Hand-over note: walking toy deer with lights

The customer moulds and assembles toys. They want a stag that walks across the floor by itself, for children from three years up, sold as a gift at festival time. They plan 200,000 a year.

**What it does.** It walks on four moving legs, plays a tune and flashes red lights, which must show in the antlers, in the face and on the back. One control starts and stops everything. On a hard, dry indoor floor it should make at least 50 mm/s.

**Size and mass.** It stands in a carton pocket 210 mm high, 180 mm long and 95 mm wide. With cells it must stay under 200 g.

**Supply.** Two AA cells (IEC LR6, up to 14.5 mm across and 50.5 mm long) give 3 V. One set should last four hours of play. The cells must be out of reach without a tool, and no fastener may come loose when a parent changes them.

**Rough handling.** A child leans on its back with 50 N. Children also hold it by the trunk and pull at whatever stands out, so antlers, ears, tail and legs should take 70 N wherever a hand can grip them, in any direction. They will grab a leg while it walks. Nothing may break then, and the motor must not be left stalled.

**Look.** A gold animal with red lights and smooth flanks. On the standing toy, screws may show at the legs and on one flank only.

**The maker's limits.** Their toolroom builds moulds that open in one straight line, without side slides. They have no paint line, so colour can't be added afterwards. Assembly is by hand at benches, with screwdrivers, glue and soldering irons. They want to run the mechanism and catch faults before the body is closed round it.

**Design reasoning**

## What the walk asks of the drive

In a 210 mm pocket the stag can be 190 mm tall, which leaves legs of 62 mm from pivot to sole. Swinging 14.5° each way, such a leg sweeps 2 × 62 × sin 14.5° = 31 mm. Diagonal legs move as pairs, so each crank turn gives two steps. 50 mm/s then needs 50 / 62 = 0.8 turns a second, or 48 rpm.

I estimate the walking torque at 15 mN m at the crank. A held leg is the other drive case, and 70 N on a leg is the worst load on the linkage.

## Fitting cells, motor and legs into one trunk

The trunk is about 45 mm wide, with its belly 47 mm and its back 100 mm above the floor. The leg pivots are 66 mm apart.

| Choice | Taken | Alternative, and why it loses |
|---|---|---|
| Cells | Side by side, low in the belly | End to end they are 101 mm long and run into the crankshaft. Stacked, they reach from 48 to 77 mm; a 24 mm gearbox above them then breaks through the back |
| Motor | Lengthwise, above the cells | Crosswise it needs 36.5 mm with its shaft; the side links leave 32 mm |
| Rear legs | A link from each front crank | A second crankshaft needs a gear train 66 mm long at pivot height. Its 16 mm wheels would cut into the cell well |
| Front legs | Ride on cranks, guided by a slot | On fixed pivots all hooves only rock, and nothing lifts a hoof on its way forward |
| Reduction | Crown gear and three spur stages | A worm at 30% efficiency gives 0.5 × 101 × 0.3 = 15 mN m at the motor's rated load, with nothing spare |
| Body | Left and right halves | With top and bottom halves, the eye, leg and sound openings would need slides |

## One crankshaft, four legs

Two cranks of 3 mm throw stand half a turn apart. Both flats on the shaft face the same way, so the cranks can't be fitted otherwise.

Each front coupler turns on its crank pin, and its slot slides on a peg 12 mm above the crankshaft. That gives asin(3/12) = 14.5° each way and 6 mm of lift. A side link drives a 10.5 mm lever at the hip: asin(3/10.5) = 16.6° each way, against the front leg of that side. The link's tail runs on a rail that keeps its pin in the lever's eye.

## Torque, and the child who holds a leg

A 130-size motor gives 0.5 mN m at 6,200 rpm. The stages are 8:24, 8:28, 10:30 and 10:32, together 100.8:1.

| At the crank | Value |
|---|---|
| Needed to walk | 15 mN m (estimate) |
| Motor at rated load, 60% efficiency | 0.5 × 100.8 × 0.6 = 30 mN m, 62 rpm |
| Speed when walking | about 71 rpm |
| Clutch slips | about 60 mN m |
| Stalled motor, without a clutch | 2.2 × 100.8 × 0.6 = 133 mN m |

The output gear therefore runs loose, and a spring holds it on ten dogs with 45° flanks. At slip its teeth carry 60 / 8 = 7.5 N. At mid-swing a held rear hoof then feels (60 / 3) × 10.5 / 62 = 3.4 N. The board reads the motor's current and switches it off after 2 s above 0.4 A, until the toy is switched on again. The model shows the board without its chip and shunt, which are still to be designed.

The crown, second and third gears run on fixed 2 mm steel pins, and the cranks' 8.8 mm journals turn in the gearbox walls. Where gears mesh, or cranks, links and couplers turn on one another, acetal runs on nylon.

## Where 70 N on a leg goes

On a front leg the force acts about 12.5 mm outside the root of the crank pin. The pin is 6 mm with a 2 mm core: 70 × 12.5 / 20.9 mm³ = 42 MPa. Acetal yields at about 65 MPa, but the notch at the pin's root can use that up. Sideways at the hoof, 70 N × 62 mm would give over 200 MPa if the flank didn't stop the leg first. Both cases must be worked out, and the pin thickened or made of steel if it fails. From the gearbox the load enters the shells through a 7.8 mm tube. A rear leg turns in a collar of the shell and on a 2 mm steel rod that crosses the body.

Each leg sits on a key with two flats and is held by one screw, so the screw carries no drive torque.

## Light and sound from few parts

Three red LEDs serve the three places. One stands in the antlers' common root, under a notch with 45° faces that sends its light into both beams. A side-emitting one between the eyes lights them and the forehead. The third sits on the board and shines in under the saddle lens. A 23 mm speaker is glued into a closed ring behind 13 holes in the left side of the neck.

Two looms end in keyed plugs: four ways for cells and motor, eight for switch, speaker and head lamps. The chassis leads run through clips on top of the gearbox. No wire crosses a moving joint.

## Cells that need a screwdriver

The well is 54 × 29 × 15 mm. Its door hooks in at the front and takes one screw at the rear. The screw's 2.3 mm thread is driven once through a 1.9 mm hole in the door. After that its 1.6 mm neck turns freely there and the thread can't slide back. The boss is counterbored, so the thread leaves the box before it meets the door.

## Pieces, materials and processes at 200,000 a year

| Pieces | Material | Process, and what it asks of the shape |
|---|---|---|
| Shells, legs, ears, tail halves | ABS, gold in the resin | Injection moulded; walls 1.4 to 1.7 mm, 2° on sculpted faces at the seam |
| Eyes, forehead and saddle lenses | Red clear PC | Injection moulded; gates at hidden ends |
| Antlers | Red clear TPU | Injection moulded; gate at the hidden root |
| Gearbox halves, battery box, door, switch stem | ABS | Injection moulded; hooks and tongues open along the draw |
| Motor pinion, second and output gears, cranks, side links | Acetal | Injection moulded; sprues clear of thrust faces |
| Crown and third gears, clutch hub, couplers | PA6 | Injection moulded; flat partings |
| Crankshaft, hip rod | Steel C45 | Cut from drawn wire; the shaft's flats ground in one setting |
| Clutch spring | Spring steel | Coiled, closed ends |
| Cell contacts | Steel DC01, nickel plated | Stamped from 0.2 mm strip |
| Board | FR4 | Etched and populated |

Bought: motor, speaker, slide switch, LEDs, plugs and sockets, gear pins, cells, cell springs and screws.

## Build the chassis first, then dress it

1. Build the gear train in the right gearbox half, hook in the battery box and screw on the left half.
2. Add hip rod, clutch spring, left crank, couplers and link. The chassis now runs on the bench.
3. Lower the left shell over it, turn it over, and add board, switch, antlers, tail, speaker and lenses.
4. Fit the right linkage, run the whole mechanism, close the right shell with six screws, and screw on the legs.
5. Put in the cells and shut the door.

For repair, the right legs come off first and then the right shell.

## Check against the brief

| Target | Verdict |
|---|---|
| Pocket 210 × 180 × 95 mm | Met: about 190 × 162 × 83 mm |
| Under 200 g | Not shown: 181 g with cells is an estimate; weigh the first mouldings |
| 50 mm/s | To be tested: 71 × 2 × 31 / 60 = 73 mm/s without slip. A slippery floor could bring it to about 40; if a dry one does, the hooves need softer soles |
| Four hours | To be tested: 0.35 A × 4 h = 1.4 Ah from the cells, at a voltage that still gives 48 rpm and lights the 2 V lamps |
| Cells up to 14.5 × 50.5 mm | Met: the well is 29.4 mm wide for 29, 14.8 high, and 51.1 long between its ribs |
| One control; lights in antlers, face and back; tune | Switch, lamps and speaker are in place; the chip that plays the tune and flashes the lamps is still to be designed. To be tested: whether the glow shows, above all in the antlers; if not, the lamps must be stronger |
| Cells behind a tool; no loose fastener | Met: the screw stays in the door, which lifts off |
| 50 N on the back | To be tested |
| 70 N on ears and tail | To be tested |
| 70 N on antlers | To be tested, at the tips and at the first tine: they give way and spring back, but their soft root must stay in the head |
| 70 N on legs | Missed fore and aft at every hoof, with the crank at dead centre. Along the leg and sideways, to be tested once the front crank pin is worked out |
| A held leg breaks nothing; motor not left stalled | Clutch provided, cut-out still to be designed; to be tested, above all near dead centre |
| Straight-opening moulds, no paint, screws at the legs and one flank | Met |
| Mechanism runs before the body closes | Met for the gears and the left linkage; the right linkage goes in later, and runs in step 4 |
| Hand assembly | Open: cranks, clutch hub and pinion are pressed on 0.05 mm tight; measure the force, and ask the maker about a hand press |
| 200,000 a year | Not shown: the processes suit it, but mould cavities, bench hours and cost are to be worked out |

Slim antler beams look right, but in PC they would bear only about 30 N across the tips. They are therefore moulded in clear red TPU, which bends until the pull runs along the beam, and springs back afterwards. Near the end of a tine that pull gives 70 / 4.5 mm² = 16 MPa, and a single toe of the root would take 70 / (4.4 × 2) = 8 MPa in shear; TPU bears 30 MPa or more before it tears. It may glow less than PC.

One weak spot still misses the 70 N and must change before release. With a crank at dead centre the clutch can't yield to a shove at a hoof. At the rear I estimate that link, lever and key bear only about 30 N forward and 23 N aft; in front, 70 N × 62 mm = 4.3 N m presses the same key into its ABS hub with over 100 MPa, more than twice what ABS bears. Each leg must therefore slip on its key before anything breaks, yet hold against the drive and 50 N on the back; a leg that has slipped is clicked back by hand. The shape of that catch and the torque at which it slips have still to be worked out, and the model that follows doesn't have it. The trunk also rises up to 4.5 mm and rocks up to 8° at each step, by estimate; the walking test must show that it stays upright.

design.py (build123d, millimetres) builds the pieces and their assembly, and ends with product, the parts list, where each made piece names the folder of its shop programs. Its other words: bodies: what moves as one, the first standing still; joins: how the copies of a body hold; joints: a tree, each at 0 in the pose drawn; holds_by: the pair that keeps a setting, or hand, or load; stops: copies that meet at the end of a range; loops: pins that close a linkage; couples: gears, screws, belts and cables; springs: their two ends; cables: drawn only; order: each copy with the way it comes from, and how far; show: about six seconds of the product at work; along: threaded on before the wire is fixed; yearly: how many are made in a year; spec: the ratings, loads, sizes and flows of such a product; turn: leaves its place by turning; drives: what moves each axis; balances: it walks, flies, swims or balances. Part 1 of 3:

FILE: design.py
"""Walking toy deer with lights: one motor trots four legs, and a board plays a tune and flashes three lamps."""

import math
from bisect import bisect
from functools import cache
from itertools import accumulate

from build123d import *


# Most pieces are drawn in side view: X toward the tail, Y up, Z out of the left flank. SIDE stands them on the floor.
SIDE = Plane.XZ.location
LEFT, RIGHT = 1, -1
DRAFT = 0.7  # of bosses, ribs and pockets
SEAM_DRAFT = 2  # of sculpted faces at their parting
PLAY = 0.1  # round a piece that lies in a pocket
RUN = 0.2  # in moulded pivots, and between moving faces
RIB, SKIN_RIB = 1.2, 1.1  # at their tips; the thinner one stands behind faces that show, where it bears little
BORE_DRAFT = 0.6
LEAD_IN, GEAR_LEAD = 0.4, 0.3  # of pegs, sockets and slots; of the bores in the drive
OUT = 24  # a Z beyond the flank

# ---- Body
# A sculpted form runs from tip (x, y) to tip through rows. A row has a chord (x, y, x, y), the height of the arch on it and,
# unless that is an ellipse, its fullness at each end and the place of its crest. All heights
BODY = [
    (-88, 130.5),
    (-86.6, 126.8, -87, 133.3, 4.5, 2.2, 2.3, 0.5),
    (-82.7, 121.5, -84, 135.4, 8, 2.2, 2.4, 0.5),
    (-78, 119, -79, 138, 9.5, 2.2, 2.3, 0.5),  # muzzle
    (-73, 119.8, -73.5, 141, 10.5, 2.2, 2.1, 0.48),
    (-69.5, 120.2, -70, 147.5, 12, 2.1, 2, 0.47),
    (-66.5, 120, -65, 154, 13.7, 2, 2.2, 0.5),  # brow
    (-64.4, 119.4, -55.5, 155.5, 14.8, 2, 2.3, 0.52),
    (-63, 118.3, -45.5, 153, 15, 2, 2.2, 0.52),
    (-62.1, 116.9, -37.5, 144, 14.7, 2, 2.1, 0.5),  # throat and poll
    (-61.5, 115, -35, 132, 14, 2, 2, 0.5),
    (-61, 111.5, -34.3, 120.5, 13.5, 2, 2, 0.5),
    (-60.4, 105, -33, 112.5, 13.8, 2.1, 2, 0.48),  # neck
    (-59.6, 96, -31.2, 108, 15.3, 2.1, 2, 0.47),
    (-58.9, 83, -29.2, 105.3, 18.6, 2.2, 2.1, 0.47),
    (-56.3, 68, -27, 103.7, 21, 2.6, 2.3, 0.45),  # chest
    (-48.2, 54.7, -24.5, 102.6, 21.8, 3, 2.4, 0.43),
    (-36, 48.3, -21.5, 101.7, 22.2, 3.6, 2.4, 0.42),  # shoulder
    (-20, 46.7, -15, 100.3, 22.3, 3.8, 2.3, 0.42),
    (-5, 47, -4, 99.6, 22, 3.6, 2.2, 0.42),  # waist
    (10, 46.7, 10, 101.6, 21.8, 3.6, 2.2, 0.45),
    (23, 45.3, 23, 103, 22.5, 4, 2.5, 0.5),
    (35, 45, 35, 99.8, 22.5, 4, 2.6, 0.52),  # haunch
    (44, 49, 43.5, 93, 20.8, 3.2, 2.7, 0.52),
    (49.7, 57.5, 49.3, 84.5, 14, 2.4, 2.4, 0.5),
    (52.5, 69.5),
]
# A fold lifts or sinks the skin along a bow: depth, width, start, middle, end.
BODY_FOLDS = [
    (-0.7, 1.3, (-43.3, 122), (-40.8, 109.4), (-34.8, 99)),  # neck
    (-0.65, 1.2, (-40.4, 123), (-38.2, 112), (-34, 103.5)),
    (-0.5, 2.5, (-54, 110), (-52.5, 99), (-50, 88)),
    (-0.7, 1.8, (-15, 89), (-9.3, 78), (-7, 62)),  # ribs
    (-0.7, 1.8, (-5, 89), (0.3, 77), (1.5, 59)),
    (-0.7, 2.4, (27, 89), (11.5, 78.5), (6.5, 56)),  # flank
    (0.5, 3, (36, 87), (17, 80), (10, 60)),
    (0.6, 2.2, (-68.5, 142), (-62.5, 148.3), (-53, 146)),  # brow
    (-0.35, 2, (-64, 127), (-57, 135.5), (-45, 137.5)),  # cheek
]
WALL = 1.6
FLAT_Z = 19.5  # floor of the leg recesses
FLAT_SLOPE, FLAT_CORNER = 15, 4
SHOULDER_FLAT = [(-17.7, 85), (-13.5, 70), (-16, 45), (-42, 45), (-48.3, 71), (-38, 88.3)]  # two arcs
HIP_FLAT = [(58, 72), (33, 82.3), (13.3, 68), (14, 55), (22, 43)]  # two arcs
SADDLE = [(-14.8, 98.2), (-11, 93), (-6.5, 90), (-1, 88.7), (6, 89.3), (12, 91), (18.5, 94), (23.3, 97.5), (25.8, 100.5)]
SADDLE_TABS = [(-14.8, -1, 97.7), (25.8, 1, 100.2)]  # root, way, top
TAB_LONG, TAB_WIDE, TAB_THICK = 2.5, 5, 1.2
FOREHEAD = [(-68.2, 145.8), (-65.7, 148.2), (-62, 150.7), (-56.6, 152.5)]
STRIP_Y, STRIP_WIDE = 153.2, 6  # the lens runs on to the antlers
KEEL_AT, KEEL_D, KEEL_WIDE = (-58.5, 149.5), 4.4, 2.4  # the lens hangs on a pin
LENS_PROUD = 0.2
LOOP_AT, LOOP_D, LOOP_WIRE = (-19.8, 101.5), 7.6, 2.1
GRILLE_AT, GRILLE_TURN, GRILLE_HOLE, GRILLE_LIP = (-50, 123.2), 1, 1.5, 0.3
GRILLE_RINGS = [(5.9, 4), (10.7, 8)]  # radius, holes
EYE_AT, EYE_TURN, EYE_D, EYE_OVAL = (-61.3, 141.4), 15, 9.6, 0.82
EYE_SEAT = (11, 0.2, -0.1)  # Z at its middle, slope along X and Y
EYE_SKIRT, EYE_DOME, EYE_FLANGE, EYE_WALL = 2, 3, 1.1, 1.2
SHELL_SCREWS = [(-77, 129), (-42.2, 135.2), (-37.8, 103.3), (-48.5, 68.8), (37.5, 89.3), (44, 60)]  # from the right
THROAT_PIN = (-56.3, 108)
SCREW_D, SCREW_LONG, SCREW_HEAD, PILOT, CLEAR = 2.3, 8, 4.4, 1.8, 2.5  # tapping screws
BOSS_D, WELL_D, SPIGOT, WELL_FLOOR = 4.8, 4.8, 1, 2.5
PIN_D, PIN_STUD, PIN_BOSS = 1.8, 2.8, 3.9  # moulded locating pins

# ---- Legs, about their screws, as the left ones stand
FRONT_LEG = [
    (0.3, 15),
    (-6.7, 13, 7, 13, 5.5),
    (-10.7, 9, 11.2, 9, 8.2),
    (-12.3, 3.5, 13.1, 3.5, 9.3),  # thigh
    (-11.8, -2.5, 12.7, -2.5, 9.3),
    (-9.7, -9, 10.1, -9, 8.6),
    (-8.7, -16, 5.8, -16, 7.4),
    (-9.4, -22.5, 2, -22.5, 6.2),
    (-11.2, -29, 0.1, -30, 6.2),  # knee
    (-11.6, -34, -1.6, -35, 5.7),
    (-11.9, -39.5, -4.1, -40.5, 4.8),
    (-13.3, -45, -4.8, -46.5, 5.1),
    (-14.7, -49.3, -5.1, -51, 5.5),  # fetlock
    (-13.4, -53, -7.5, -54, 3.7),
    (-10.6, -54.7),
]
FRONT_HOOF = [
    (-21.5, -59.5),
    (-20.5, -61.2, -20.4, -56.5, 3.8, 2.8, 2, 0.38),
    (-17.5, -61.8, -16.8, -51.7, 7, 4, 1.9, 0.28),
    (-13.5, -62, -12.5, -48.5, 8, 4.5, 1.9, 0.25),
    (-9.5, -61.9, -8.3, -50, 7.2, 4, 2.1, 0.28),
    (-6.9, -61.1, -6.4, -52.7, 4.2, 3, 2.2, 0.38),
    (-6, -57.5),
]
FRONT_RIB = [(0.3, 14.5), (0, -8), (-4, -24), (-8, -41), (-12.7, -61.3)]
FRONT_FOLDS = [(-1, 1.6, (4.2, 13), (7.2, 7.4), (9.7, 0)), (0.3, 1.1, (2.4, 12.5), (5.1, 6.6), (7.8, 0.4))]  # dimple
REAR_LEG = [
    (-3.5, 18.3),
    (-10.5, 16.3, 3.5, 17.3, 5.3),
    (-15.2, 11, 8, 13.2, 8.2),
    (-17.1, 5, 10.6, 6.5, 9.3),  # thigh
    (-15.3, -1.5, 11.4, -1, 9.3),
    (-10.3, -7.5, 12.5, -7, 8.8),
    (-2.5, -13.7, 15.5, -12, 7.6),
    (4, -19.3, 19.3, -16.7, 6.9),  # hock
    (8, -24, 20.2, -22, 6.3),
    (11.4, -31.5, 20, -30.3, 5.2),
    (12.8, -39, 21.7, -37.3, 5.2),
    (13.6, -45, 23.3, -43.5, 5.6),  # fetlock
    (15, -48.7, 22.4, -48, 4.5),
    (19, -51),
]
REAR_HOOF = [
    (11.9, -59.2),
    (12.8, -61.3, 12.9, -55, 3.9, 2.8, 2, 0.32),
    (15.5, -62, 15.6, -49.6, 7.2, 4.2, 1.9, 0.22),
    (19.2, -61.2, 19.2, -46.8, 8.5, 5, 1.9, 0.18),
    (22.9, -59, 23, -49, 7.9, 4.5, 1.9, 0.2),  # the heel rises, so that the sole rolls
    (25.9, -57, 25.6, -52.3, 4.8, 3, 2, 0.35),
    (26.8, -55.4),
]
REAR_RIB = [(-3.5, 17.7), (0, 0), (12.5, -19), (16.2, -33), (19.3, -60.2)]
REAR_FOLDS, REAR_HOOF_FOLDS = [(0.9, 1.6, (11.5, -12), (15.3, -17.3), (17.6, -24))], [(-0.35, 1, (13.5, -59), (19.1, -55.8), (25.5, -54.6))]  # point of the hock; crease
LEG_WALL, LEG_RIB = 1.7, (1.1, 1.5)
FRONT_FACE, REAR_FACE = (20.6, 0, -0.03), (21.2, 0, -0.06)  # open faces: Z at the screw, slope along X and Y
LEG_BORE, LEG_LIP, LEG_SCREW_HEAD, LEG_SCREW_Z = 6.6, 0.6, 5.9, 27.8
LEG_HUB, KEY_Z, KEY_END, KEY_D, KEY_WIDE = 11.4, 22.6, 26.4, 8.4, 4.8  # two flats drive each leg

# ---- Tail, ears and antlers
TAIL = [
    (42, 78.2),
    (44.5, 73, 44.5, 83.4, 3.7),
    (49, 71.4, 49, 85, 4.8),
    (54.5, 71.3, 53.5, 85.1, 5),  # leaves the rump
    (60, 71.3, 57, 85.8, 5.2),
    (65.3, 73.1, 60.3, 87.1, 5.3),
    (69.7, 76.9, 63, 89.1, 5),
    (72.6, 82.4, 65.2, 91.5, 4.4),
    (74, 89, 67.3, 94.3, 3.4),
    (73.4, 94.7, 69.3, 97.2, 2.1),
    (71.4, 98.5),
]
TAIL_FOLDS = [(-0.45, 0.7, (46, 80.3), (59.5, 81.8), (69.5, 91.5)), (-0.5, 0.7, (46, 77.4), (60.5, 79), (70.5, 89.5)), (-0.4, 0.7, (46, 74.7), (61, 76.2), (71, 86))]
TAIL_WALL, TAIL_HOLE = 1.4, (7.15, 5.2)
TAIL_PEG_AT, TAIL_PEG, TAIL_PEG_Z, TAIL_PINS = (45.4, 78.2), (2.6, 7.6), 8.5, [(50, 78.2), (66.5, 83.5)]  # flat pegs keep it from turning
EAR = [
    (-56, 146.5),
    (-54, 143.3, -54, 149.5, 2.8),
    (-49.5, 140.9, -50, 152.6, 4.6),
    (-44, 140.9, -44, 154, 5.2),
    (-39.2, 143.1, -39, 152.9, 4.3),
    (-35.7, 146.2, -35.6, 151.3, 2.6),
    (-33.9, 149.2),
]
EAR_FACE, EAR_WALL, EAR_RIM = (68.1, 0.8, -0.12), 1.7, 0.3
EAR_PEG, EAR_PEG_Z = [(-45.4, 142.2), (-41.9, 142.4), (-39.3, 145), (-43.1, 150), (-45.4, 150)], 2.5  # its stalk, glued deep in the head
EAR_CORE_AT, EAR_CORE_D, EAR_CORE_Z = (-42.8, 145.2), 2.4, 10
# An antler from the front: X out from the seam, Y up
ANTLER_BEAM = [
    (0.8, 157.5),
    (3.2, 154.9, 2.8, 160.1, 2.3),
    (6.5, 154.3, 5.6, 161.2, 2.9),
    (11.5, 154.3, 9.8, 161.3, 3),
    (19.6, 155.8, 16.5, 161.9, 2.9),
    (28.6, 160.9, 24.5, 165.5, 2.7),
    (35.8, 169.5, 31, 171.8, 2.5),
    (39.8, 179, 35.3, 180, 2.1),
    (41.2, 185, 37.4, 185.5, 1.75),
    (41.2, 188.2, 38.4, 188.4, 1.3),
    (39.9, 189.6),
]
ANTLER_TINES = [
    [(11.3, 156.3), (14.2, 157.5, 10, 158.6, 1.5), (15.7, 160.6, 11.4, 161.8, 1.7), (17, 164, 13.4, 165, 1.6), (17.7, 167.6, 15.2, 168, 1.2), (16.7, 169.3)],
    [(21.3, 159.5), (23.8, 161.2, 19.5, 162, 1.7), (24, 164.3, 19.4, 164.7, 1.9), (24.2, 168, 20, 168.3, 1.8), (24.2, 171.4, 21.2, 171.7, 1.4), (22.8, 173)],
]
ANTLER_FACE = (0, 0.4, -0.32)  # its middle plane: Z at the origin, slope outward and upward
ROOT_X, ROOT_THICK, ROOT_WIDE, ROOT_Y = -49, 4.4, 7.5, (142, 160.5)  # both antlers grow from one root, in a slot of the head
ROOT_SHOULDER, ROOT_EDGE, ROOT_RIB, TOE_LONG, TOE_HIGH = 5, 1.2, 1.4, 1.8, 2
ROOT_BROW = (155.5, 1.4)  # where its front starts to lean back, and how far
MIRROR_Y = 156.5  # above the lamp, a notch with faces of 45 degrees turns its light into both beams

# ---- Drive: a 130 motor, 101:1 in four stages, a slip clutch and two cranks
MODULE, PRESSURE, SHIFT, BACKLASH, PINION_TIP = 0.5, 20, 0.4, 0.05, 1.25
STAGES = [(8, 24), (8, 28), (10, 30), (10, 32)]  # pinion, wheel
STAGE_WAYS = [-18, 45, 70]  # from the second gear to the crown, the third to the second, the crank to the third
PINION_SHIFT, PINION_REACH, PINION_LONG, PINION_CAP = 0.3, 1.2, 5.5, 0.8  # the motor's pinion is pressed on until its cap meets the shaft
CROWN_RING, CROWN_TOOTH = (5.85, 6.75), [(1.65, 0.25), (1.95, 0.55), (2.8, 1.1)]  # radii; Z and width from tip to root
CROWN_Z, CROWN_HUB = (3.9, -5, -7.8), 5.4  # back, end of the hub, end of the pinion
CROWN_FLOAT = (0.05, 0.15)  # behind its back and under its pinion: the contact ratio is 1.45 as drawn, and 1.2 with all play taken up
SECOND_Z, THIRD_Z, GEAR_END, SECOND_HUB = (-7.4, -5.6, -2.3), (-4.6, -2.8), 4.4, 3.9  # back, face, end of the pinion
GEAR_PIN, GEAR_PIN_LONG, GEAR_BORE, GEAR_LANDS, SLEEVE_D = 2, 20, 2.1, (7.5, 6, 7.5), 4.6
# The output gear runs loose on the clutch hub, and a spring holds it on the hub's dogs. At 0.06 N m it rides over them, with 22 MPa in its teeth.
OUTPUT_Z, SPRING_WELL = (-0.7, 1.4, 3.3), 9  # face with the grooves, the spring's seat, back
CLUTCH_Z, CLUTCH_D, HUB_D = (-2.3, -0.8), 13, 6.4  # its disc; its sleeve and the left crank's hub lie in the spring
DOGS, DOG_RING, DOG_WIDE, DOG_HIGH = 10, (4.2, 6.2), 2.1, 0.8  # flanks of 45 degrees
SPRING_WIRE, SPRING_D, SPRING_COILS, SPRING_FREE = 0.7, 8.2, 3, 9.6  # 5.4 N as fitted, 6.8 N on top of the dogs
PRESS = 0.05  # of the hubs: the pinion grips a knurl, the clutch hub and the cranks a shaft with a flat
MOTOR_D, MOTOR_FLATS, MOTOR_LONG, MOTOR_NOSE, MOTOR_TAIL = 20, 15, 25, (6, 1.6), (10, 2)  # 130 can
MOTOR_SHAFT, MOTOR_GAP, MOTOR_TAGS, MOTOR_FIT = (2, 9.5), 14, (3.3, 2.5), 0.05
CASE_WALL, CASE_Z, CASE_BOSS_Z = 1.2, 9.4, 10.2
CASE = [(-41.7, 52.8, 8), (-23, 52.8, 1.8), (-23, 65, 0.6), (28.1, 65, 1.8), (28.1, 89.2, 1.8), (-29, 89.2, 8), (-41.7, 79.5, 5)]  # corners and radii
CASE_SCREWS, CASE_PIN, CASE_PEG, CASE_PEG_Z = [(-44.6, 78), (30.8, 85.3)], (-4, 70.3), (10, 82), 13
TRUNNION_D, TRUNNION_Z = 7.8, (14, 17.3)  # the front screw lies in a tube, whose ends carry the front legs' load into the shells
CASE_SCREW_Z, CASE_WINDOW, WINDOW_Z = 2.5, (58, 68), 4.8
ROD_ARM, ROD_ARM_Z = (3, 2.6), 2.4  # the arm that holds the hip rod: its width, and its reach under the rod
LINK_GUIDES, LINK_GUIDE_Y, LINK_RIB_X = (-9, 11), (65.6, 73), 0
RAIL_X, RAIL_Y, RAIL_FOOT, RAIL_DRAFT = (20, 37.5), 71, 31, 3  # the side link's tail slides on a rail, which keeps its pin in the lever's eye
WIRE_CLIPS, CLIP_LONG, CLIP_SLOT = (2, 19), 3, (1.15, 6.6)
CRANK_AT, THROW, CRANK_TURN = (-31.5, 63), 3, 200
SHAFT_D, SHAFT_FLAT, SHAFT_LONG = 4, 1.5, 25  # both flats face one way, so the cranks fit only half a turn apart
JOURNAL_D, CRANK_D, CRANK_Z = 8.8, 13.4, (5.4, 8.2, 10.4, 13.5, 19)  # hub, journal, disc, pin, end
CRANK_PIN, CRANK_CORE, POST_D = 6, 2, 3
GUIDE, GUIDE_D, TRACK_LONG = 12, 4, 14  # the fixed peg above the crankshaft, and its gusset
HIP_AT = (34.5, 62)
LEVER, LEVER_EYE, LINK, LINK_WIDE, LINK_EYE, LINK_PIN, LINK_CORE = 10.5, 8, 65.2, 8, 11.8, 4.4, 1.8
ARM_Z, LINK_Z, LINK_JOG, JOG_Z = (13.7, 15.9), (16.1, 17.7), (48, 56), (13.1, 15.9)  # the link steps in behind the hip's lever
COUPLER_D, COUPLER_HUB, ARM_WIDE, COLLAR_Z = 8.6, 10.6, 12, 22.5
ROD_D, ROD_LONG = 2, 38

# ---- Battery well in the belly, drawn upright, for two IEC LR6 (AA) cells
CELL_D, CELL_LONG, CELL_PIP, CELL_Y, CELL_Z = 14.3, 50.3, (5.1, 1.2), 7.3, 55.7
WELL_X, WELL_Y, WELL_Z, BOX_WALL = (-21.6, 32.3), 14.7, (48.3, 63.1), 1.2
BOX_TONGUES, TONGUE_LONG, TONGUE_Z, TONGUE_Y = (-15, 22), 6, (54, 55.2), 17.7
NOSE_LONG, NOSE_Z = 2.4, (55, 56.2)  # the tongue that lies in the gearbox
ROD_HOOKS, DOOR_SCREW_X, DOOR_END = (9.5, 12.5), 38, 41.5
DOOR_THICK, DOOR_FLAT, DOOR_BEND = 1.3, 19, 12  # the door curves up with the belly
DOOR_TAB, DOOR_TAB_THICK, DOOR_PAD, DOOR_RIB = 12, 2.4, (6.4, 10), 3.5  # a pad and a rib carry the tab on between the cells
DOOR_SCREW_LONG, DOOR_SCREW_NECK, DOOR_HOLE = 12, (1.6, 6.6), 1.9  # its thread can't slide back through the door, so it is captive
DOOR_SCREW_ROOM, DOOR_BOSS_TOP = 2.7, 58.6  # the boss is cored as deep as the neck reaches, so the thread leaves the box before it meets the door
HOOK_WIDE, HOOK_LONG, HOOK_NECK, HOOK_Z, DOOR_SWING = 8, 3, 2.4, (48.8, 50.6), 30  # the door is hooked in at a slant and swung shut
STRIP, PLATE_WIDE, PLATE_FOOT, GROOVE, CORNER = 0.2, 9, 49.7, 0.8, 0.3  # contacts
DIMPLE_D, DIMPLE_HIGH = 4.8, 0.5  # takes a cell's pip, or centres a spring
CONE_WIRE, CONE_D, CONE_FREE = 0.5, (7, 4), 7  # conical springs: 4 to 6 N in the middle of the minus end, on cells of 49.2 to 50.5
BARB_Z, BARB_LONG, BARB_HIGH = 60.2, 1.4, 0.23
PLATE_RIB, PLATE_RAMP = 1.4, 0.5  # the ribs keep a reversed cell off the dimple, and let a tilted one of 50.5 pass
TAG_WIDE, TAG_TOP, TAG_HOLE, BRIDGE_NOTCH = 2.6, 67.5, 1, (9, 2)

# ---- Electrics
STEM_Y, STEM_TIP, STEM_SIZE = 97.3, -63.8, 3
STEM_FLANGE_X, STEM_FLANGE, STEM_CUP, STEM_OVERRUN = -57, (5, 12, 1), (4.2, 1.8), 0.5
SWITCH_X, SWITCH, SWITCH_LEVER, SWITCH_TRAVEL, SWITCH_PINS = -54, (5.8, 11.6, 5), (2, 2.7), 3, (3, 2.5)
BOARD_AT, BOARD, BOARD_THICK = (-29.5, 91), (30, 22), 1.2
BOARD_SLOTS, GRIP = {LEFT: (2.5, 7), RIGHT: (9, 9)}, 1.2  # Z of their mouths: the deep left ones hold the board upright
PLUG_PITCH, SOCKET_WALL, PLUG_DEEP, BOARD_HOLE = 1.5, 0.5, 3, 0.75  # JST ZH
HEAD_SOCKET_AT, HEAD_SOCKET, HEAD_PLUG_OUT, PIN_OFFSET = (-12.1, 0), (13.5, 3.5, 4.5), 1.1, 0.45  # 8 ways, upright
CHASSIS_SOCKET_AT, CHASSIS_SOCKET, CHASSIS_PLUG_OUT, CHASSIS_SOCKET_BACK = (10.9, 3.5), (9, 3.7, 6), 1.6, -2  # 4 ways, open to the rear
SPEAKER_D, SPEAKER_Z, SPEAKER_MAGNET = 23, (3.5, 1.5, -1), 11.5
SPEAKER_PADS = [(-2, -8.7), (2, -8.7)]
LAMP_D, LAMP_FLANGE, LAMP_LONG, LAMP_LEADS = 3, (3.8, 1), 5.2, (2.5, 4)
ANTLER_LAMP, EYE_LAMP = (ROOT_X, 143), (-62.5, 133)  # in the antlers' root; its tip between the eyes
BACK_LAMP_AT, BACK_LAMP_BEND = (12, -4), (2.1, 2)  # its holes in the board; its flange behind and above them
WIRE_D = 0.9


# ---- Places that follow from the sizes
def polar(at, radius, angle):
    return at[0] + radius * math.cos(math.radians(angle)), at[1] + radius * math.sin(math.radians(angle))


def bearing(a, b):
    return math.degrees(math.atan2(b[1] - a[1], b[0] - a[0]))


def crank_pin(side, turn=0):
    return polar(CRANK_AT, THROW * side, CRANK_TURN + turn)


def shoulder_turn(side, turn=0):
    """A front coupler points from its crank pin to the guide peg."""
    return bearing(crank_pin(side, turn), GUIDE_AT) - 90


def hip_turn(side, turn=0):
    """A rear lever stands where the side link puts it."""
    pin = crank_pin(side, turn)
    span = math.dist(HIP_AT, pin)
    return bearing(HIP_AT, pin) % 360 - math.degrees(math.acos((span**2 + LEVER**2 - LINK**2) / (2 * span * LEVER))) - 90


def lever_pin(side, turn=0):
    return polar(HIP_AT, LEVER, hip_turn(side, turn) + 90)


def link_turn(side, turn=0):
    """A side link against the coupler that carries it."""
    return bearing(crank_pin(side, turn), lever_pin(side, turn)) - shoulder_turn(side, turn)


def swing(angle, side):
    """The range of a joint over one turn of the crank, in whole degrees."""
    turns = [angle(side, turn) - angle(side) for turn in range(360)]
    return [math.floor(min(turns) - 0.1), math.ceil(max(turns) + 0.1)]


def pinion_turn(wheel_turn, stage):
    """Sets a pinion's teeth between those of its wheel."""
    (pinion, wheel), way = STAGES[stage], STAGE_WAYS[stage - 1]
    return way + 180 + (180 - (wheel_turn - way) * wheel) / pinion


GUIDE_AT = (CRANK_AT[0], CRANK_AT[1] + GUIDE)
THIRD_AT = polar(CRANK_AT, MODULE * sum(STAGES[3]) / 2, STAGE_WAYS[2])
SECOND_AT = polar(THIRD_AT, MODULE * sum(STAGES[2]) / 2, STAGE_WAYS[1])
CROWN_AT = polar(SECOND_AT, MODULE * sum(STAGES[1]) / 2, STAGE_WAYS[0])
MOTOR_AT = (CROWN_AT[0] + MOTOR_GAP, CROWN_AT[1])
THIRD_TURN = pinion_turn(CRANK_TURN, 3)
SECOND_TURN = pinion_turn(THIRD_TURN, 2)
CROWN_TURN = pinion_turn(SECOND_TURN, 1)
MOTOR_TURN = (180 + CROWN_TURN * STAGES[0][1]) / STAGES[0][0]
RATIO = math.prod(wheel / pinion for pinion, wheel in STAGES)
TRUNNION_AT = CASE_SCREWS[0]
SPRING_LONG = CRANK_Z[1] - OUTPUT_Z[1]
SHAFT_LAND = (RUN - CRANK_Z[0], CLUTCH_Z[0] + GEAR_LEAD)  # round between the flats: the clutch hub stops on its shoulder
CONE_LONG = WELL_X[1] - WELL_X[0] - 2 * STRIP - DIMPLE_HIGH - CELL_LONG
BOARD_TOP, CLIP_Y = BOARD_AT[1] + BOARD_THICK, CASE[4][1] + PLAY + CLIP_SLOT[0] / 2
SWITCH_Y = STEM_Y - SWITCH_TRAVEL / 2
BOX_X, BOX_Y, BOX_TOP = (WELL_X[0] - BOX_WALL, WELL_X[1] + BOX_WALL), WELL_Y + BOX_WALL, WELL_Z[1] + BOX_WALL
DOOR_Z = WELL_Z[0] - DOOR_THICK
DOOR_SEAT, DOOR_PILOT_Z = DOOR_Z + DOOR_TAB_THICK, DOOR_Z + DOOR_SCREW_NECK[1]
LOW, HIGH = (Align.CENTER, Align.CENTER, Align.MIN), (Align.CENTER, Align.CENTER, Align.MAX)


# ---- Sculpted forms
def stations(form, count, blunt, closer=()):
    """Even stations along a form, with closer ones at its ends, on one smooth closed curve through its rows and round both tips."""
    rows = [(*r, *(2, 2, 0.5)[len(r) - 5 :]) for r in form[1:-1]]
    first, last = ((*tip, *tip, 0, *near[5:]) for tip, near in ((form[0], rows[0]), (form[-1], rows[-1])))
    loop = [first, *rows, last, *((*r[2:4], *r[:2], -r[4], *r[5:]) for r in rows[::-1])]
    pairs = list(zip(loop, loop[1:] + loop[:1]))
    steps = [math.dist(a[:4], b[:4]) / math.sqrt(2) for a, b in pairs]
    rates = [[(v - u) / h for u, v in zip(a, b)] for (a, b), h in zip(pairs, steps)]
    slopes = rates[:]
    for _ in range(20):
        for k, (g, h) in enumerate(zip(steps[-1:] + steps, steps)):
            slopes[k] = [(3 * (h * p + g * q) - h * a - g * b) / (2 * (g + h)) for p, q, a, b in zip(rates[k - 1], rates[k], slopes[k - 1], slopes[(k + 1) % len(loop)])]
    run, out = [0, *accumulate(steps[: len(rows) + 1])], []
    for i in sorted([*range(count), *closer, *(count - 1 - c for c in closer)]):
        s = blunt[0] + (run[-1] - sum(blunt)) * i / (count - 1)
        k = bisect(run, s) - 1
        h, t = steps[k], (s - run[k]) / steps[k]
        out.append([(1 + 2 * t) * (1 - t) ** 2 * a + t * (1 - t) ** 2 * h * p + t * t * (3 - 2 * t) * b + t * t * (t - 1) * h * q for a, b, p, q in zip(*pairs[k], slopes[k], slopes[k + 1])])
    return out


def arch(row, count, fine=480):
    """Points at even steps over the superellipse that stands on a row's chord."""
    xa, ya, xb, yb, high, full_a, full_b, crest = row
    curve = []
    for k in range(fine + 1):
        c, s = math.cos(k * math.pi / fine), math.sin(k % fine * math.pi / fine)
        n, reach = (full_a, crest) if c > 0 else (full_b, 1 - crest)
        r = (abs(c) ** n + s**n) ** (-1 / n)
        t = crest - c * r * reach
        curve.append((xa + (xb - xa) * t, ya + (yb - ya) * t, high * s * r))
    run = [0, *accumulate(map(math.dist, curve, curve[1:]))]
    spots = [(min(bisect(run, s := run[-1] * k / count), fine) - 1, s) for k in range(count + 1)]
    return [Vector(*(u + (v - u) * (s - run[i]) / (run[i + 1] - run[i]) for u, v in zip(curve[i], curve[i + 1]))) for i, s in spots]


def relief(spot, folds, fine=80):
    """How far the folds lift the skin at a spot; each fades toward its ends."""
    lift = 0
    for depth, width, *bow in folds:
        if math.dist(spot, bow[1]) < 0.6 * math.dist(bow[0], bow[2]):
            off, t = min((math.dist(spot, [(1 - t) * (1 - 2 * t) * a + 4 * t * (1 - t) * m + t * (2 * t - 1) * b for a, m, b in zip(*bow)]), t) for t in (k / fine for k in range(fine + 1)))
            lift += depth * math.exp(-((off / width) ** 2)) * 4 * t * (1 - t)
    return lift


def onto(face, p, way=1):
    """A point at its height over a sloping face (Z at the origin, slope along X, slope along Y)."""
    return Vector(p.X, p.Y, face[0] + face[1] * p.X + face[2] * p.Y + way * p.Z)


def face_plane(face):
    return Plane((0, 0, face[0]), z_dir=(-face[1], -face[2], 1))


def sculpt(form, grid, wall=0, past=0, folds=(), face=(0, 0, 0), way=1, blunt=(0.6, 0.6)):
    """A smooth half body that stands on a face and leaves its mould along Z. With wall it is the room inside, and runs past that face."""
    net = [arch(row, grid[1]) for row in stations(form, grid[0], blunt, () if wall else (0.1, 0.4))]
    lean, up, sections = math.tan(math.radians(SEAM_DRAFT)), Vector(0, 0, 1), []
    for i, row in enumerate(net):
        before, after, points, ways = net[max(i - 1, 0)], net[min(i + 1, len(net) - 1)], [], []
        for j, p in enumerate(row):
            rim = j in (0, grid[1])
            out = (after[j] - before[j]).cross(up if rim else row[j + 1] - row[j - 1]).normalized()
            out *= math.copysign(1, out.dot(p - (row[0] + row[-1]) / 2))
            q = p - out * wall - Vector(out.X, out.Y) * lean * p.Z
            points.append(Vector(q.X, q.Y, -past if rim else q.Z + relief((p.X, p.Y), folds) * math.sqrt(max(out.Z, 0))))
            ways += [up - out * lean] * rim
        if i in (0, len(net) - 1):  # a tip ends in a small flat
            chord, ways = (points[-1] - points[0]).normalized(), [up, up]
            points = [points[0] + chord * (p - points[0]).dot(chord) + up * (p.Z + past) for p in points]
        ways = [ways[0] * (points[1] - points[0]).length, ways[1] * -(points[-1] - points[-2]).length]
        sections.append(Wire([Edge.make_spline([onto(face, p, way) for p in points], [onto((0, *face[1:]), v, way) for v in ways], parameters=list(range(len(points))), scale=False)]))
    skin = Shell.make_loft(sections).face()
    edges = skin.edges().sort_by(SortBy.LENGTH)
    chords = [Edge.make_line(end @ 0, end @ 1) for end in edges[:2]]
    return Solid(Shell([skin, Face(Wire([*edges[2:], *chords])), *(Face(Wire(pair)) for pair in zip(edges, chords))]))


def cushion(form, grid, face, over=1):
    """A form that swells to both sides of a sloping face; over flattens its upper side."""
    half = sculpt(form, grid, blunt=(0.3, 0.3))
    sides = [Matrix([[1, 0, 0, 0], [0, 1, 0, 0], [face[1], face[2], way, face[0]]]) for way in (over, -1)]
    return Solid(Shell([f.transform_geometry(side) for side in sides for f in half.faces() - half.faces().filter_by(Plane.XY)]))


# ---- Drafted features along Z. They have their size at z0, and grow toward z1.
def slant(z0, z1, draft=DRAFT):
    return abs(z1 - z0) * math.tan(math.radians(draft))


def post(at, d, z0, z1, draft=DRAFT):
    base = Plane((*at, z0), z_dir=(0, 0, z1 - z0))
    return Solid.make_cone(d / 2, d / 2 + slant(z0, z1, draft), abs(z1 - z0), base) if draft else Solid.make_cylinder(d / 2, abs(z1 - z0), base)


def block(xs, ys, z0, z1, draft=DRAFT):
    middle, growth = Pos(sum(xs) / 2, sum(ys) / 2), 2 * slant(z0, z1, draft)
    return Solid.make_loft([Pos(0, 0, z) * middle * Wire.make_rect(abs(xs[1] - xs[0]) + more, abs(ys[1] - ys[0]) + more) for z, more in ((z0, 0), (z1, growth))], ruled=True)


def prism(outline, z0, z1, draft=DRAFT):
    return Solid.extrude_taper(Pos(0, 0, z0) * outline.face(), (0, 0, z1 - z0), -draft)


def about(middle, size):
    return middle - size / 2, middle + size / 2


def turned(at, *corners):
    """A round feature from its corners (diameter, Z)."""
    half = Face(Wire.make_polygon([(at[0] + d / 2, at[1], z) for d, z in ((0, corners[0][1]), *corners, (0, corners[-1][1]))]))
    return Solid.revolve(half, 360, Axis((*at, 0), (0, 0, 1)))


def cone_in(at, d, z, way, lead=LEAD_IN):
    """The lead-in of a hole whose mouth is at z."""
    return post(at, d, z + way * lead, z, 45)


def peg(at, d, root, tip, draft=DRAFT):
    """A pin that has size d at its root, and a chamfered tip."""
    neck = tip - math.copysign(LEAD_IN, tip - root)
    end = d - 2 * slant(root, neck, draft)
    return turned(at, (d, root), (end, neck), (end - 2 * LEAD_IN, tip))


def bore(at, d, mouth, floor, draft=BORE_DRAFT, lead=LEAD_IN):
    """A hole that has size d behind its chamfered mouth."""
    neck = mouth + math.copysign(lead, floor - mouth)
    return turned(at, (d + 2 * lead, mouth), (d, neck), (d - 2 * slant(neck, floor, draft), floor))


def pocket(xs, ys, mouth, floor, draft=BORE_DRAFT):
    """A square hole that has its size behind its chamfered mouth."""
    neck = mouth + math.copysign(LEAD_IN, floor - mouth)
    return block(xs, ys, neck, floor, -draft) + block(xs, ys, neck, mouth, 45)


def rib(xs, ys, z):
    """A rib that runs from z out to the shell's wall."""
    return block(xs, ys, z, OUT, BORE_DRAFT)


def grown(span, more):
    return min(span) - more, max(span) + more


def lips(part, spots, d):
    """The edges where holes of about d break through a sculpted skin."""
    curves = part.edges().filter_by(GeomType.BSPLINE)
    return [edge for edge in curves if any(all(math.dist(tuple(edge @ t)[:2], at) < d for t in (0, 0.3, 0.6)) for at in spots)]


def handed(shape, side):
    return shape if side == LEFT else shape.mirror(Plane.XY)


# ---- Shells
@cache
def skin():
    return sculpt(BODY, (140, 34), folds=BODY_FOLDS, blunt=(0.4, 0.6))


@cache
def lining():
    return sculpt(BODY, (70, 20), WALL, past=0.4, blunt=(1.5, 1.5))


def leg_flats(wall=0):
    """What the shoulder and hip recesses take from the flank, or from the room behind it."""
    with BuildSketch() as flats:
        with BuildLine():
            ThreePointArc(SHOULDER_FLAT[:3])
            Line(SHOULDER_FLAT[2:4])
            ThreePointArc(SHOULDER_FLAT[3:])
            Line(SHOULDER_FLAT[-1], SHOULDER_FLAT[0])
        make_face()
        fillet(flats.vertices().sort_by(Axis.Y)[-2:], FLAT_CORNER)
        with BuildLine():
            ThreePointArc(HIP_FLAT[:3])
            ThreePointArc(HIP_FLAT[2:])
            Polyline(HIP_FLAT[-1], (HIP_FLAT[0][0], HIP_FLAT[-1][1]), HIP_FLAT[0])
        make_face()
        if wall:
            offset(amount=wall * 0.8, kind=Kind.INTERSECTION)
    return [prism(flat, FLAT_Z - wall, OUT, FLAT_SLOPE) for flat in flats.faces()]


def lens_window(points, lean, play=0):
    """The room of a lens: above a curve, open to the top, and narrower toward the flank."""
    (x0, y0), (x1, y1), top = points[0], points[-1], points[-1][1] + 8
    middle, wires = Vector((x0 + x1) / 2, top), []
    for z in (0, OUT):
        inset = play + slant(0, z)
        shrink = lambda x, y: Vector(middle.X + (x - middle.X) * (1 - 2 * inset / (x1 - x0)), y + inset * 1.3, z)
        curve = [shrink(*p) for p in points]
        corners = [curve[-1], shrink(x1, top), shrink(x0 - lean, top), curve[0]]
        wires.append(Wire([Edge.make_spline(curve, parameters=list(range(len(curve)))), *map(Edge.make_line, corners, corners[1:])]))
    return Solid.make_loft(wires, ruled=True)


def on_eye_seat(shape):
    """Makes a round shape oval, and lays it on the sloping seat of the left eye."""
    c, s, (z, along, up) = math.cos(math.radians(EYE_TURN)), math.sin(math.radians(EYE_TURN)), EYE_SEAT
    x, y = (c, -s * EYE_OVAL), (s, c * EYE_OVAL)
    return shape.transform_geometry(Matrix([[*x, 0, EYE_AT[0]], [*y, 0, EYE_AT[1]], [along * x[0] + up * y[0], along * x[1] + up * y[1], 1, z]]))


def ear_peg(more, z0, z1):
    with BuildSketch() as outline:
        Polygon(EAR_PEG, align=None)
        fillet(outline.vertices(), 1)
        if more:
            offset(amount=more)
    return prism(outline.sketch, z0, z1, BORE_DRAFT)


def tail_peg(more=0):
    return [about(middle, size + 2 * more) for middle, size in zip(TAIL_PEG_AT, TAIL_PEG)]


def saddle_foot(tab, play=0, inside=0):
    """The foot at an end of the saddle, which reaches under the back."""
    root, way, top = tab
    return (root - way * inside, root + way * (TAB_LONG + play)), (top - TAB_THICK - play, top + play)


@cache
def shell_outside():
    """The left flank as a solid, with its recesses, the hip collar and half of the tether loop."""
    with BuildPart() as flank:
        add(skin())
        add(leg_flats(), mode=Mode.SUBTRACT)
        add(post(HIP_AT, LEG_HUB, COLLAR_Z, FLAT_Z - 0.5))
        with BuildPart(Pos(*LOOP_AT) * Rot(0, 0, -90)):
            Torus((LOOP_D - LOOP_WIRE) / 2, LOOP_WIRE / 2)
            split(bisect_by=Plane.XY)
    return flank.part


@cache
def shell_flank(side):
    """The left flank has the sound holes, with rounded lips."""
    with BuildPart() as flank:
        add(shell_outside())
        if side == LEFT:
            spots = [GRILLE_AT, *(polar(GRILLE_AT, r, GRILLE_TURN + 360 * k / count) for r, count in GRILLE_RINGS for k in range(count))]
            add([post(at, GRILLE_HOLE - 0.3, SPEAKER_Z[1], OUT) for at in spots], mode=Mode.SUBTRACT)
            fillet(lips(flank.part, spots, GRILLE_HOLE), GRILLE_LIP)
    return flank.part


def shell_pilots():
    return [bore(at, PILOT + 0.15, -SPIGOT, OUT) for at in SHELL_SCREWS]


def switch_seat():
    """At each end of the switch a plate, with two cheeks and a stop."""
    (wide, high, deep), ribs = SWITCH, []
    xs = grown((SWITCH_X, SWITCH_X + deep), PLAY)
    for way in (-1, 1):
        end = SWITCH_Y + way * (high / 2 + PLAY)
        ribs += [rib(grown(xs, SKIN_RIB), (end, end + way * SKIN_RIB), GRIP), rib(about(sum(xs) / 2, SKIN_RIB), (end - way * GRIP, end), wide / 2 + PLAY)]
        ribs += [rib((x, x + out * SKIN_RIB), (end - way * GRIP, end), GRIP) for x, out in zip(xs, (-1, 1))]
    with BuildPart() as seat:
        add(ribs)
        add(pocket(xs, about(SWITCH_Y, high + 2 * PLAY), GRIP, wide / 2 + PLAY, 0), mode=Mode.SUBTRACT)
    return seat.part


def board_seat(side):
    """A channel at each end of the board, and a stop at its edge."""
    (x, y), (long, wide) = BOARD_AT, BOARD
    slot = grown((y, BOARD_TOP), RUN)
    with BuildPart() as seat:
        for way, mouth in zip((-1, 1), BOARD_SLOTS[side]):
            end = x + way * (long / 2 + RUN)
            add(rib((end - way * (GRIP + RUN), end + way * SKIN_RIB), grown(slot, SKIN_RIB), mouth))
            add(pocket((end - way * 3 * GRIP, end), slot, mouth, OUT), mode=Mode.SUBTRACT)
        add(rib(about(x, SKIN_RIB), grown(slot, SKIN_RIB), wide / 2 + PLAY))
    return seat.part


def antler_seat():
    """A rib before and behind the root, tied under its foot and over its toe."""
    slot, foot, toe = about(ROOT_X, ROOT_THICK + 3 * PLAY), ROOT_Y[0] - PLAY, ROOT_Y[0] + TOE_HIGH + PLAY
    with BuildPart() as seat:
        add([rib((x, x + out * ROOT_RIB), (foot - ROOT_RIB, ROOT_Y[1]), 0) for x, out in zip(slot, (-1, 1))])
        add([rib(slot, (foot - ROOT_RIB, foot), LAMP_D), rib(slot, (toe, toe + ROOT_RIB), ROOT_WIDE + PLAY)])
        add([pocket(slot, (foot - 2 * ROOT_RIB, ROOT_Y[1] + 1), 0, LAMP_D), pocket(slot, (foot, toe + 2 * ROOT_RIB), LAMP_D, ROOT_WIDE + PLAY)], mode=Mode.SUBTRACT)
    return seat.part


def shell_fittings(side):
    """Bosses, ribs and seats, drawn out from the seam; the wall ends them. All of it"""
    tube, (lamp_x, lamp_y) = 2 * SKIN_RIB, EYE_LAMP
    tongues = [(about(x, TONGUE_LONG + 2 * PLAY), grown(TONGUE_Z, PLAY)) for x in BOX_TONGUES]
    trunnion = TRUNNION_D - 2 * slant(0, TRUNNION_Z[0], BORE_DRAFT)
    sockets = [(TRUNNION_AT, trunnion + PLAY, TRUNNION_Z[0]), (CASE_PEG, POST_D + PLAY, CASE_Z + PLAY)]
    with BuildPart() as fittings:
        # screw bosses and locating pins
        add([post(at, BOSS_D if side == LEFT else WELL_D + 2 * RIB, 0, OUT, BORE_DRAFT) for at in SHELL_SCREWS])
        add([post(at, PIN_STUD if side == LEFT else PIN_BOSS, z, OUT) for at, z in ((THROAT_PIN, 0), (KEEL_AT, KEEL_WIDE / 2 + PLAY))])
        # sockets for the gearbox's tube and rear peg, and two cheeks that back up its guide peg
        add([post(at, d + tube, z, OUT, BORE_DRAFT) for at, d, z in sockets])
        add(rib(about(GUIDE_AT[0], GUIDE_D + RUN + 2 * RIB), about(GUIDE_AT[1], POST_D), LINK_Z[0]))
        # pockets for the tail and the battery box, the ledge of the door's hook, and a rib that keeps the side link straight
        add(rib(*tail_peg(PLAY / 2 + RIB), TAIL_HOLE[1] + PLAY))
        add([rib(grown(xs, SKIN_RIB), grown(ys, SKIN_RIB), BOX_Y + RUN) for xs, ys in tongues])
        add(block((BOX_X[0] - HOOK_LONG - RIB, BOX_X[0]), (DOOR_Z, HOOK_Z[0] - PLAY), 0, OUT))
        add(rib(about(LINK_RIB_X, SKIN_RIB), (CRANK_AT[1], LINK_GUIDE_Y[1]), FLAT_Z - WALL))
        # seats of the switch, the board, the antlers, the ear, the eye and the saddle's feet
        add([switch_seat(), board_seat(side), antler_seat(), ear_peg(PLAY / 2 + SKIN_RIB, EAR_PEG_Z, OUT)])
        add(on_eye_seat(post((0, 0), EYE_D + 2 * EYE_FLANGE + 0.6, 0, 6)))
        add([rib(about(root + way * TAB_LONG / 2, SKIN_RIB), (top - TAB_THICK, top + 3), 0) for root, way, top in SADDLE_TABS])
        if side == LEFT:  # the speaker is glued into a closed ring, on four ribs; the eye lamp into a notched rib
            with BuildPart():
                add(post(GRILLE_AT, SPEAKER_D + 2 * RUN + tube, SPEAKER_Z[1] - 0.5, OUT, BORE_DRAFT))
                add(bore(GRILLE_AT, SPEAKER_D + 2 * RUN, SPEAKER_Z[1] - 0.5, OUT), mode=Mode.SUBTRACT)
            with Locations([Pos(*GRILLE_AT) * Rot(0, 0, GRILLE_TURN + 67.5 + 90 * k) for k in range(4)]):
                add(rib((SPEAKER_D / 2 - 1.2, SPEAKER_D / 2 + 0.6), about(0, SKIN_RIB), SPEAKER_Z[0]))
            shelf = lamp_y + LAMP_FLANGE[1]
            add([rib(about(lamp_x, 2 * LAMP_D), (shelf, shelf + SKIN_RIB), 0), rib(about(lamp_x, SKIN_RIB), (shelf - 2, shelf), LAMP_D)])
        else:  # a cross of ribs bears on the speaker's magnet
            add([rib(about(GRILLE_AT[0], wide), about(GRILLE_AT[1], high), PLAY - SPEAKER_Z[2]) for wide, high in ((SKIN_RIB, 3.5), (3.5, SKIN_RIB))])
        # holes and pockets, each with its lead-in
        with BuildPart(mode=Mode.SUBTRACT):
            if side == LEFT:
                add(shell_pilots())
                with Locations(Plane((*EYE_LAMP, 0), z_dir=(0, 1, 0))):
                    add(post((0, 0), LAMP_D + PLAY, 0, LAMP_LONG, 0))
            else:
                add([bore(at, BOSS_D + PLAY, 0, SPIGOT, 0) for at in SHELL_SCREWS])
                add([bore(at, PIN_D + PLAY, z, OUT) for at, z in ((THROAT_PIN, 0), (KEEL_AT, KEEL_WIDE / 2 + PLAY))])
            add([bore(at, d, z, OUT) for at, d, z in sockets] + [bore(GUIDE_AT, GUIDE_D + RUN, LINK_Z[0], OUT)])
            add([pocket(*tail_peg(PLAY / 2), TAIL_HOLE[1] + PLAY, OUT), *(pocket(xs, ys, BOX_Y + RUN, OUT) for xs, ys in tongues)])
            add([pocket(*saddle_foot(tab, PLAY, 1), 0, TAB_WIDE / 2 + PLAY, 0) for tab in SADDLE_TABS])
    return fittings.part


@cache
def shell_room(side):
    with BuildPart() as room:
        add(lining())
        add(leg_flats(WALL), mode=Mode.SUBTRACT)
        add(shell_fittings(side), mode=Mode.SUBTRACT)
    return room.part

@cache
def shell_notches():
    """Openings in the seam (lenses, antlers, switch stem, tail and battery box), and the lead-in of the hip's bearing."""
    with BuildPart() as notches:
        add([lens_window(SADDLE, 0), lens_window(FOREHEAD, 2.5)])
        add([block(*saddle_foot(tab, PLAY, 1), TAB_WIDE / 2 + PLAY, 0) for tab in SADDLE_TABS])
        add(block((FOREHEAD[-1][0] - 1, ROOT_X), (STRIP_Y - 2, ROOT_Y[1] + 1), STRIP_WIDE / 2 + PLAY, 0))
        add(block(about(ROOT_X, ROOT_THICK + 2 * PLAY), (ROOT_Y[0] + 2 * TOE_HIGH, ROOT_Y[1] + 2), 0, ROOT_WIDE + PLAY, -BORE_DRAFT))
        add(cone_in(HIP_AT, COUPLER_D + RUN, FLAT_Z - WALL - RUN, 1, LEAD_IN + RUN))
        add(block((STEM_TIP + 1, STEM_FLANGE_X), about(SWITCH_Y, STEM_SIZE + SWITCH_TRAVEL + 2 * STEM_OVERRUN), STEM_SIZE / 2 + RUN + PLAY, 0))
        add(block((BOX_X[0] - PLAY, BOX_X[1] + PLAY), (DOOR_Z - 5, TONGUE_Z[0] - 1), BOX_Y + RUN, 0))
        with BuildPart() as tab:
            add(block((BOX_X[1] - 1, DOOR_END + RUN), (DOOR_Z - 5, DOOR_SEAT + 2 * BOX_WALL), DOOR_TAB / 2 + RUN, 0))
            fillet(tab.edges().group_by(Axis.Z)[-1].sort_by(Axis.X)[-1], DOOR_TAB / 4)
        with BuildPart():
            with BuildSketch(Plane.YZ.offset(TAIL_PEG_AT[0])):
                with Locations((TAIL_PEG_AT[1], 0)):
                    Ellipse(*TAIL_HOLE)
            extrude(amount=10)
            split(bisect_by=Plane.XY)
    return notches.part


@cache
def shell_holes(side):
    """Holes through the flank: eye, ear, leg posts and, on the right, the screw wells."""
    eye_r = EYE_D / 2 + PLAY
    with BuildPart() as socket:
        with BuildSketch(Plane.XZ):
            Polygon((0, -0.3), (eye_r, -0.3), (eye_r, EYE_SKIRT - 0.3), (eye_r + 1.7, EYE_SKIRT + 1.1), (eye_r + 2.7, EYE_SKIRT + 3), (0, EYE_SKIRT + 3), align=None)
        revolve()
    with BuildPart() as holes:
        add([on_eye_seat(socket.part), ear_peg(PLAY / 2, EAR_PEG_Z - 0.3, OUT)])
        add(post(CRANK_AT, COUPLER_D + 2 * THROW + 1, FLAT_Z - WALL - 0.3, OUT, 2))
        add(post(HIP_AT, COUPLER_D + RUN, FLAT_Z - WALL + LEAD_IN, OUT, BORE_DRAFT))
        if side == RIGHT:
            add([post(at, WELL_D, WELL_FLOOR, OUT, BORE_DRAFT) for at in SHELL_SCREWS])
            add([post(at, CLEAR, SPIGOT / 2, WELL_FLOOR, 0) for at in SHELL_SCREWS])
    return holes.part


def shell_spigots():
    """What the left shell has beyond the seam"""
    with BuildPart() as spigots:
        add([peg(at, BOSS_D, 0, -SPIGOT, 0) for at in SHELL_SCREWS])
        add(shell_pilots(), mode=Mode.SUBTRACT)
        add([peg(THROAT_PIN, PIN_D, 0, -2.5), peg(KEEL_AT, PIN_D, KEEL_WIDE / 2 + PLAY, -3.5)])
    return spigots.part


def make_shell(side):
    with BuildPart() as shell:
        add(shell_flank(side))
        add(shell_room(side), mode=Mode.SUBTRACT)
        add(shell_notches(), mode=Mode.SUBTRACT)
        add(shell_holes(side), mode=Mode.SUBTRACT)
        if side == LEFT:
            add(shell_spigots())
    return handed(shell.part, side)


def make_left_shell():
    return make_shell(LEFT)


def make_right_shell():
    return make_shell(RIGHT)


# ---- Lenses, eyes, ears, antlers and tail
def saddle_feet():
    """Half of each foot, with the web that ties it to the lens"""
    feet = [block(*saddle_foot(tab, 0, 1.5), 0, TAB_WIDE / 2, 0) for tab in SADDLE_TABS]
    return feet + [block((root - way * 2 * PLAY, root - way * 1.5), (top - 0.5, top + 1.5), 0, TAB_WIDE / 2, 0) for root, way, top in SADDLE_TABS]


def make_saddle():  # the fine grain of its inner face, which spreads the light, is drawn smooth
    with BuildPart() as saddle:
        add(lens_window(SADDLE, 0, PLAY))
        add(Pos(0, LENS_PROUD) * skin(), mode=Mode.INTERSECT)
        add(lining(), mode=Mode.SUBTRACT)
        add(saddle_feet())
        mirror(about=Plane.XY)
    return saddle.part


def make_forehead_lens():
    with BuildPart() as lens:
        add(lens_window(FOREHEAD, 2.5, PLAY))
        add(block((FOREHEAD[-1][0] - 1, ROOT_X - ROOT_THICK / 2 - RUN), (STRIP_Y, ROOT_Y[1] + 1), STRIP_WIDE / 2, 0))
        add(Pos(0, LENS_PROUD) * skin(), mode=Mode.INTERSECT)
        add([post(KEEL_AT, KEEL_D, KEEL_WIDE / 2, 0, 0), block(about(KEEL_AT[0], KEEL_D - 1.4), (KEEL_AT[1], STRIP_Y), KEEL_WIDE / 2, 0, 0)])
        add(post(KEEL_AT, PIN_D + PLAY, 0, KEEL_WIDE, 0), mode=Mode.SUBTRACT)
        mirror(about=Plane.XY)
    return lens.part


def round_eye():
    r, rim = EYE_D / 2, EYE_D / 2 + EYE_FLANGE
    with BuildPart() as eye:
        with BuildSketch(Plane.XZ):
            with BuildLine():
                Polyline((0, EYE_SKIRT + EYE_DOME), (0, -EYE_FLANGE), (rim, -EYE_FLANGE), (rim, 0), (r, 0), (r, EYE_SKIRT))
                EllipticalCenterArc((0, EYE_SKIRT), r, EYE_DOME, arc_size=90)
            make_face()
            with Locations((0, -EYE_FLANGE)):
                Ellipse(r - EYE_WALL + 0.2, EYE_FLANGE + EYE_SKIRT + EYE_DOME - EYE_WALL - 0.3, mode=Mode.SUBTRACT)
        revolve()
    return eye.part


def make_eye(side):
    with BuildPart() as eye:
        add(on_eye_seat(round_eye()))
    return handed(eye.part, side)


def make_left_eye():
    return make_eye(LEFT)


def make_right_eye():
    return make_eye(RIGHT)


@cache
def ear_leaf():
    return cushion(EAR, (22, 12), EAR_FACE, EAR_RIM)


@cache
def ear_cup():
    return sculpt(EAR, (20, 8), EAR_WALL, past=2.5, face=EAR_FACE, way=-1, blunt=(2, 2))


def ear_stalk():
    with BuildPart() as stalk:
        add(ear_peg(0, EAR_PEG_Z, OUT))
        chamfer(stalk.edges().group_by(Axis.Z)[0], LEAD_IN)
        split(bisect_by=face_plane(EAR_FACE).offset(-1.5), keep=Keep.BOTTOM)
        add(post(EAR_CORE_AT, EAR_CORE_D, EAR_CORE_Z, EAR_PEG_Z), mode=Mode.SUBTRACT)
    return stalk.part


@cache
def make_ear(side):
    with BuildPart() as ear:
        add(ear_leaf())
        add(Pos(PLAY / 2, PLAY / 2, PLAY) * skin(), mode=Mode.SUBTRACT)
        add(ear_stalk())
        add(ear_cup(), mode=Mode.SUBTRACT)
    return handed(ear.part, side)


def make_left_ear():
    return make_ear(LEFT)


def make_right_ear():
    return make_ear(RIGHT)


def antler_root():
    """Half of the root, with its toe."""
    foot, top = ROOT_Y
    with BuildPart() as root:
        with BuildSketch(Plane.XY.offset(ROOT_X)) as outline:
            with Locations((0, foot)):
                Rectangle(ROOT_WIDE, top - foot, align=Align.MIN)
            fillet(outline.vertices().sort_by_distance((ROOT_WIDE, top))[0], ROOT_SHOULDER)
        extrude(amount=ROOT_THICK / 2, both=True)
        fillet(root.edges().filter_by(GeomType.CIRCLE), ROOT_EDGE)
        add(block((0, ROOT_WIDE + TOE_LONG), (foot, foot + TOE_HIGH), *about(ROOT_X, ROOT_THICK), 0))
        chamfer(root.edges().group_by(Axis.X)[-1], LEAD_IN)
    return root.part


def make_antlers():
    lamp = ANTLER_LAMP[1]
    with BuildPart() as antlers:
        add(antler_root())
        add(cushion(ANTLER_BEAM, (30, 8), ANTLER_FACE))
        for tine in ANTLER_TINES:
            add(cushion(tine, (16, 8), ANTLER_FACE))
        # the brow of the root leans back
        with BuildSketch(Plane.YZ):
            front = ROOT_X - ROOT_THICK / 2
            Polygon((ROOT_BROW[0], front), (ROOT_BROW[0], front - 2), (ROOT_Y[1] + 1, front - 2), (ROOT_Y[1] + 1, front + ROOT_BROW[1]), align=None)
        extrude(amount=ROOT_WIDE + TOE_LONG, mode=Mode.SUBTRACT)
        # the mirror, and the notch that takes the lamp and its flange
        with BuildSketch():
            Polygon((0, MIRROR_Y), (ROOT_WIDE, MIRROR_Y + ROOT_WIDE), (0, MIRROR_Y + ROOT_WIDE), align=None)
            for wide, bottom, top in ((LAMP_D, ROOT_Y[0], lamp + LAMP_LONG), (LAMP_FLANGE[0], lamp, lamp + LAMP_FLANGE[1])):
                with Locations((0, (bottom + top) / 2)):
                    Rectangle(wide + 2 * PLAY, top - bottom + PLAY)
        extrude(amount=2 * ROOT_X, mode=Mode.SUBTRACT)
        mirror(about=Plane.YZ)
    return antlers.part


@cache
def tail_outside():
    with BuildPart() as tail:
        add(block(*tail_peg(), TAIL_HOLE[1], TAIL_PEG_Z, -BORE_DRAFT))
        chamfer(tail.edges().group_by(Axis.Z)[-1], LEAD_IN)
        add([block(*tail_peg(), TAIL_HOLE[1], 1, BORE_DRAFT), sculpt(TAIL, (32, 36), folds=TAIL_FOLDS)])
    return tail.part


def tail_room(side):
    with BuildPart() as room:
        add(sculpt(TAIL, (24, 8), TAIL_WALL, past=0.4, blunt=(3, 8)))
        add([post(at, PIN_STUD if side == LEFT else PIN_BOSS, 0, TAIL_PEG_Z) for at in TAIL_PINS], mode=Mode.SUBTRACT)
        if side == RIGHT:
            add([bore(at, PIN_D + PLAY, 0, 2.8, 0) for at in TAIL_PINS])
    return room.part


def tail_pins():
    return [peg(at, PIN_D, 0, -2.4, 0) for at in TAIL_PINS]


def make_tail(side):
    with BuildPart() as half:
        add(tail_outside())
        add(tail_room(side), mode=Mode.SUBTRACT)
        if side == LEFT:
            add(tail_pins())
    return handed(half.part, side)


def make_left_tail():
    return make_tail(LEFT)


def make_right_tail():
    return make_tail(RIGHT)


# ---- Legs
LEGS = {
    "front": (FRONT_LEG, FRONT_HOOF, FRONT_RIB, (FRONT_FOLDS, ()), FRONT_FACE, shoulder_turn(LEFT)),
    "rear": (REAR_LEG, REAR_HOOF, REAR_RIB, (REAR_FOLDS, REAR_HOOF_FOLDS), REAR_FACE, hip_turn(LEFT)),
}


def key_outline(play=0, turn=0):
    with BuildSketch() as key:
        Circle((KEY_D + play) / 2)
        Rectangle(KEY_WIDE + play, 2 * KEY_D, rotation=turn, mode=Mode.INTERSECT)
    return key.sketch


@cache
def leg_outside(which):
    form, hoof, _, folds, face, _ = LEGS[which]
    with BuildPart() as leg:
        add(sculpt(form, (60, 32), folds=folds[0], face=face))
        add(post((0, 0), LEG_BORE, LEG_SCREW_Z, LEG_SCREW_Z + 4, 3), mode=Mode.SUBTRACT)
        fillet(lips(leg.part, [(0, 0)], LEG_BORE), LEG_LIP)
        add(sculpt(hoof, (22, 24), folds=folds[1], face=face))
    return leg.part
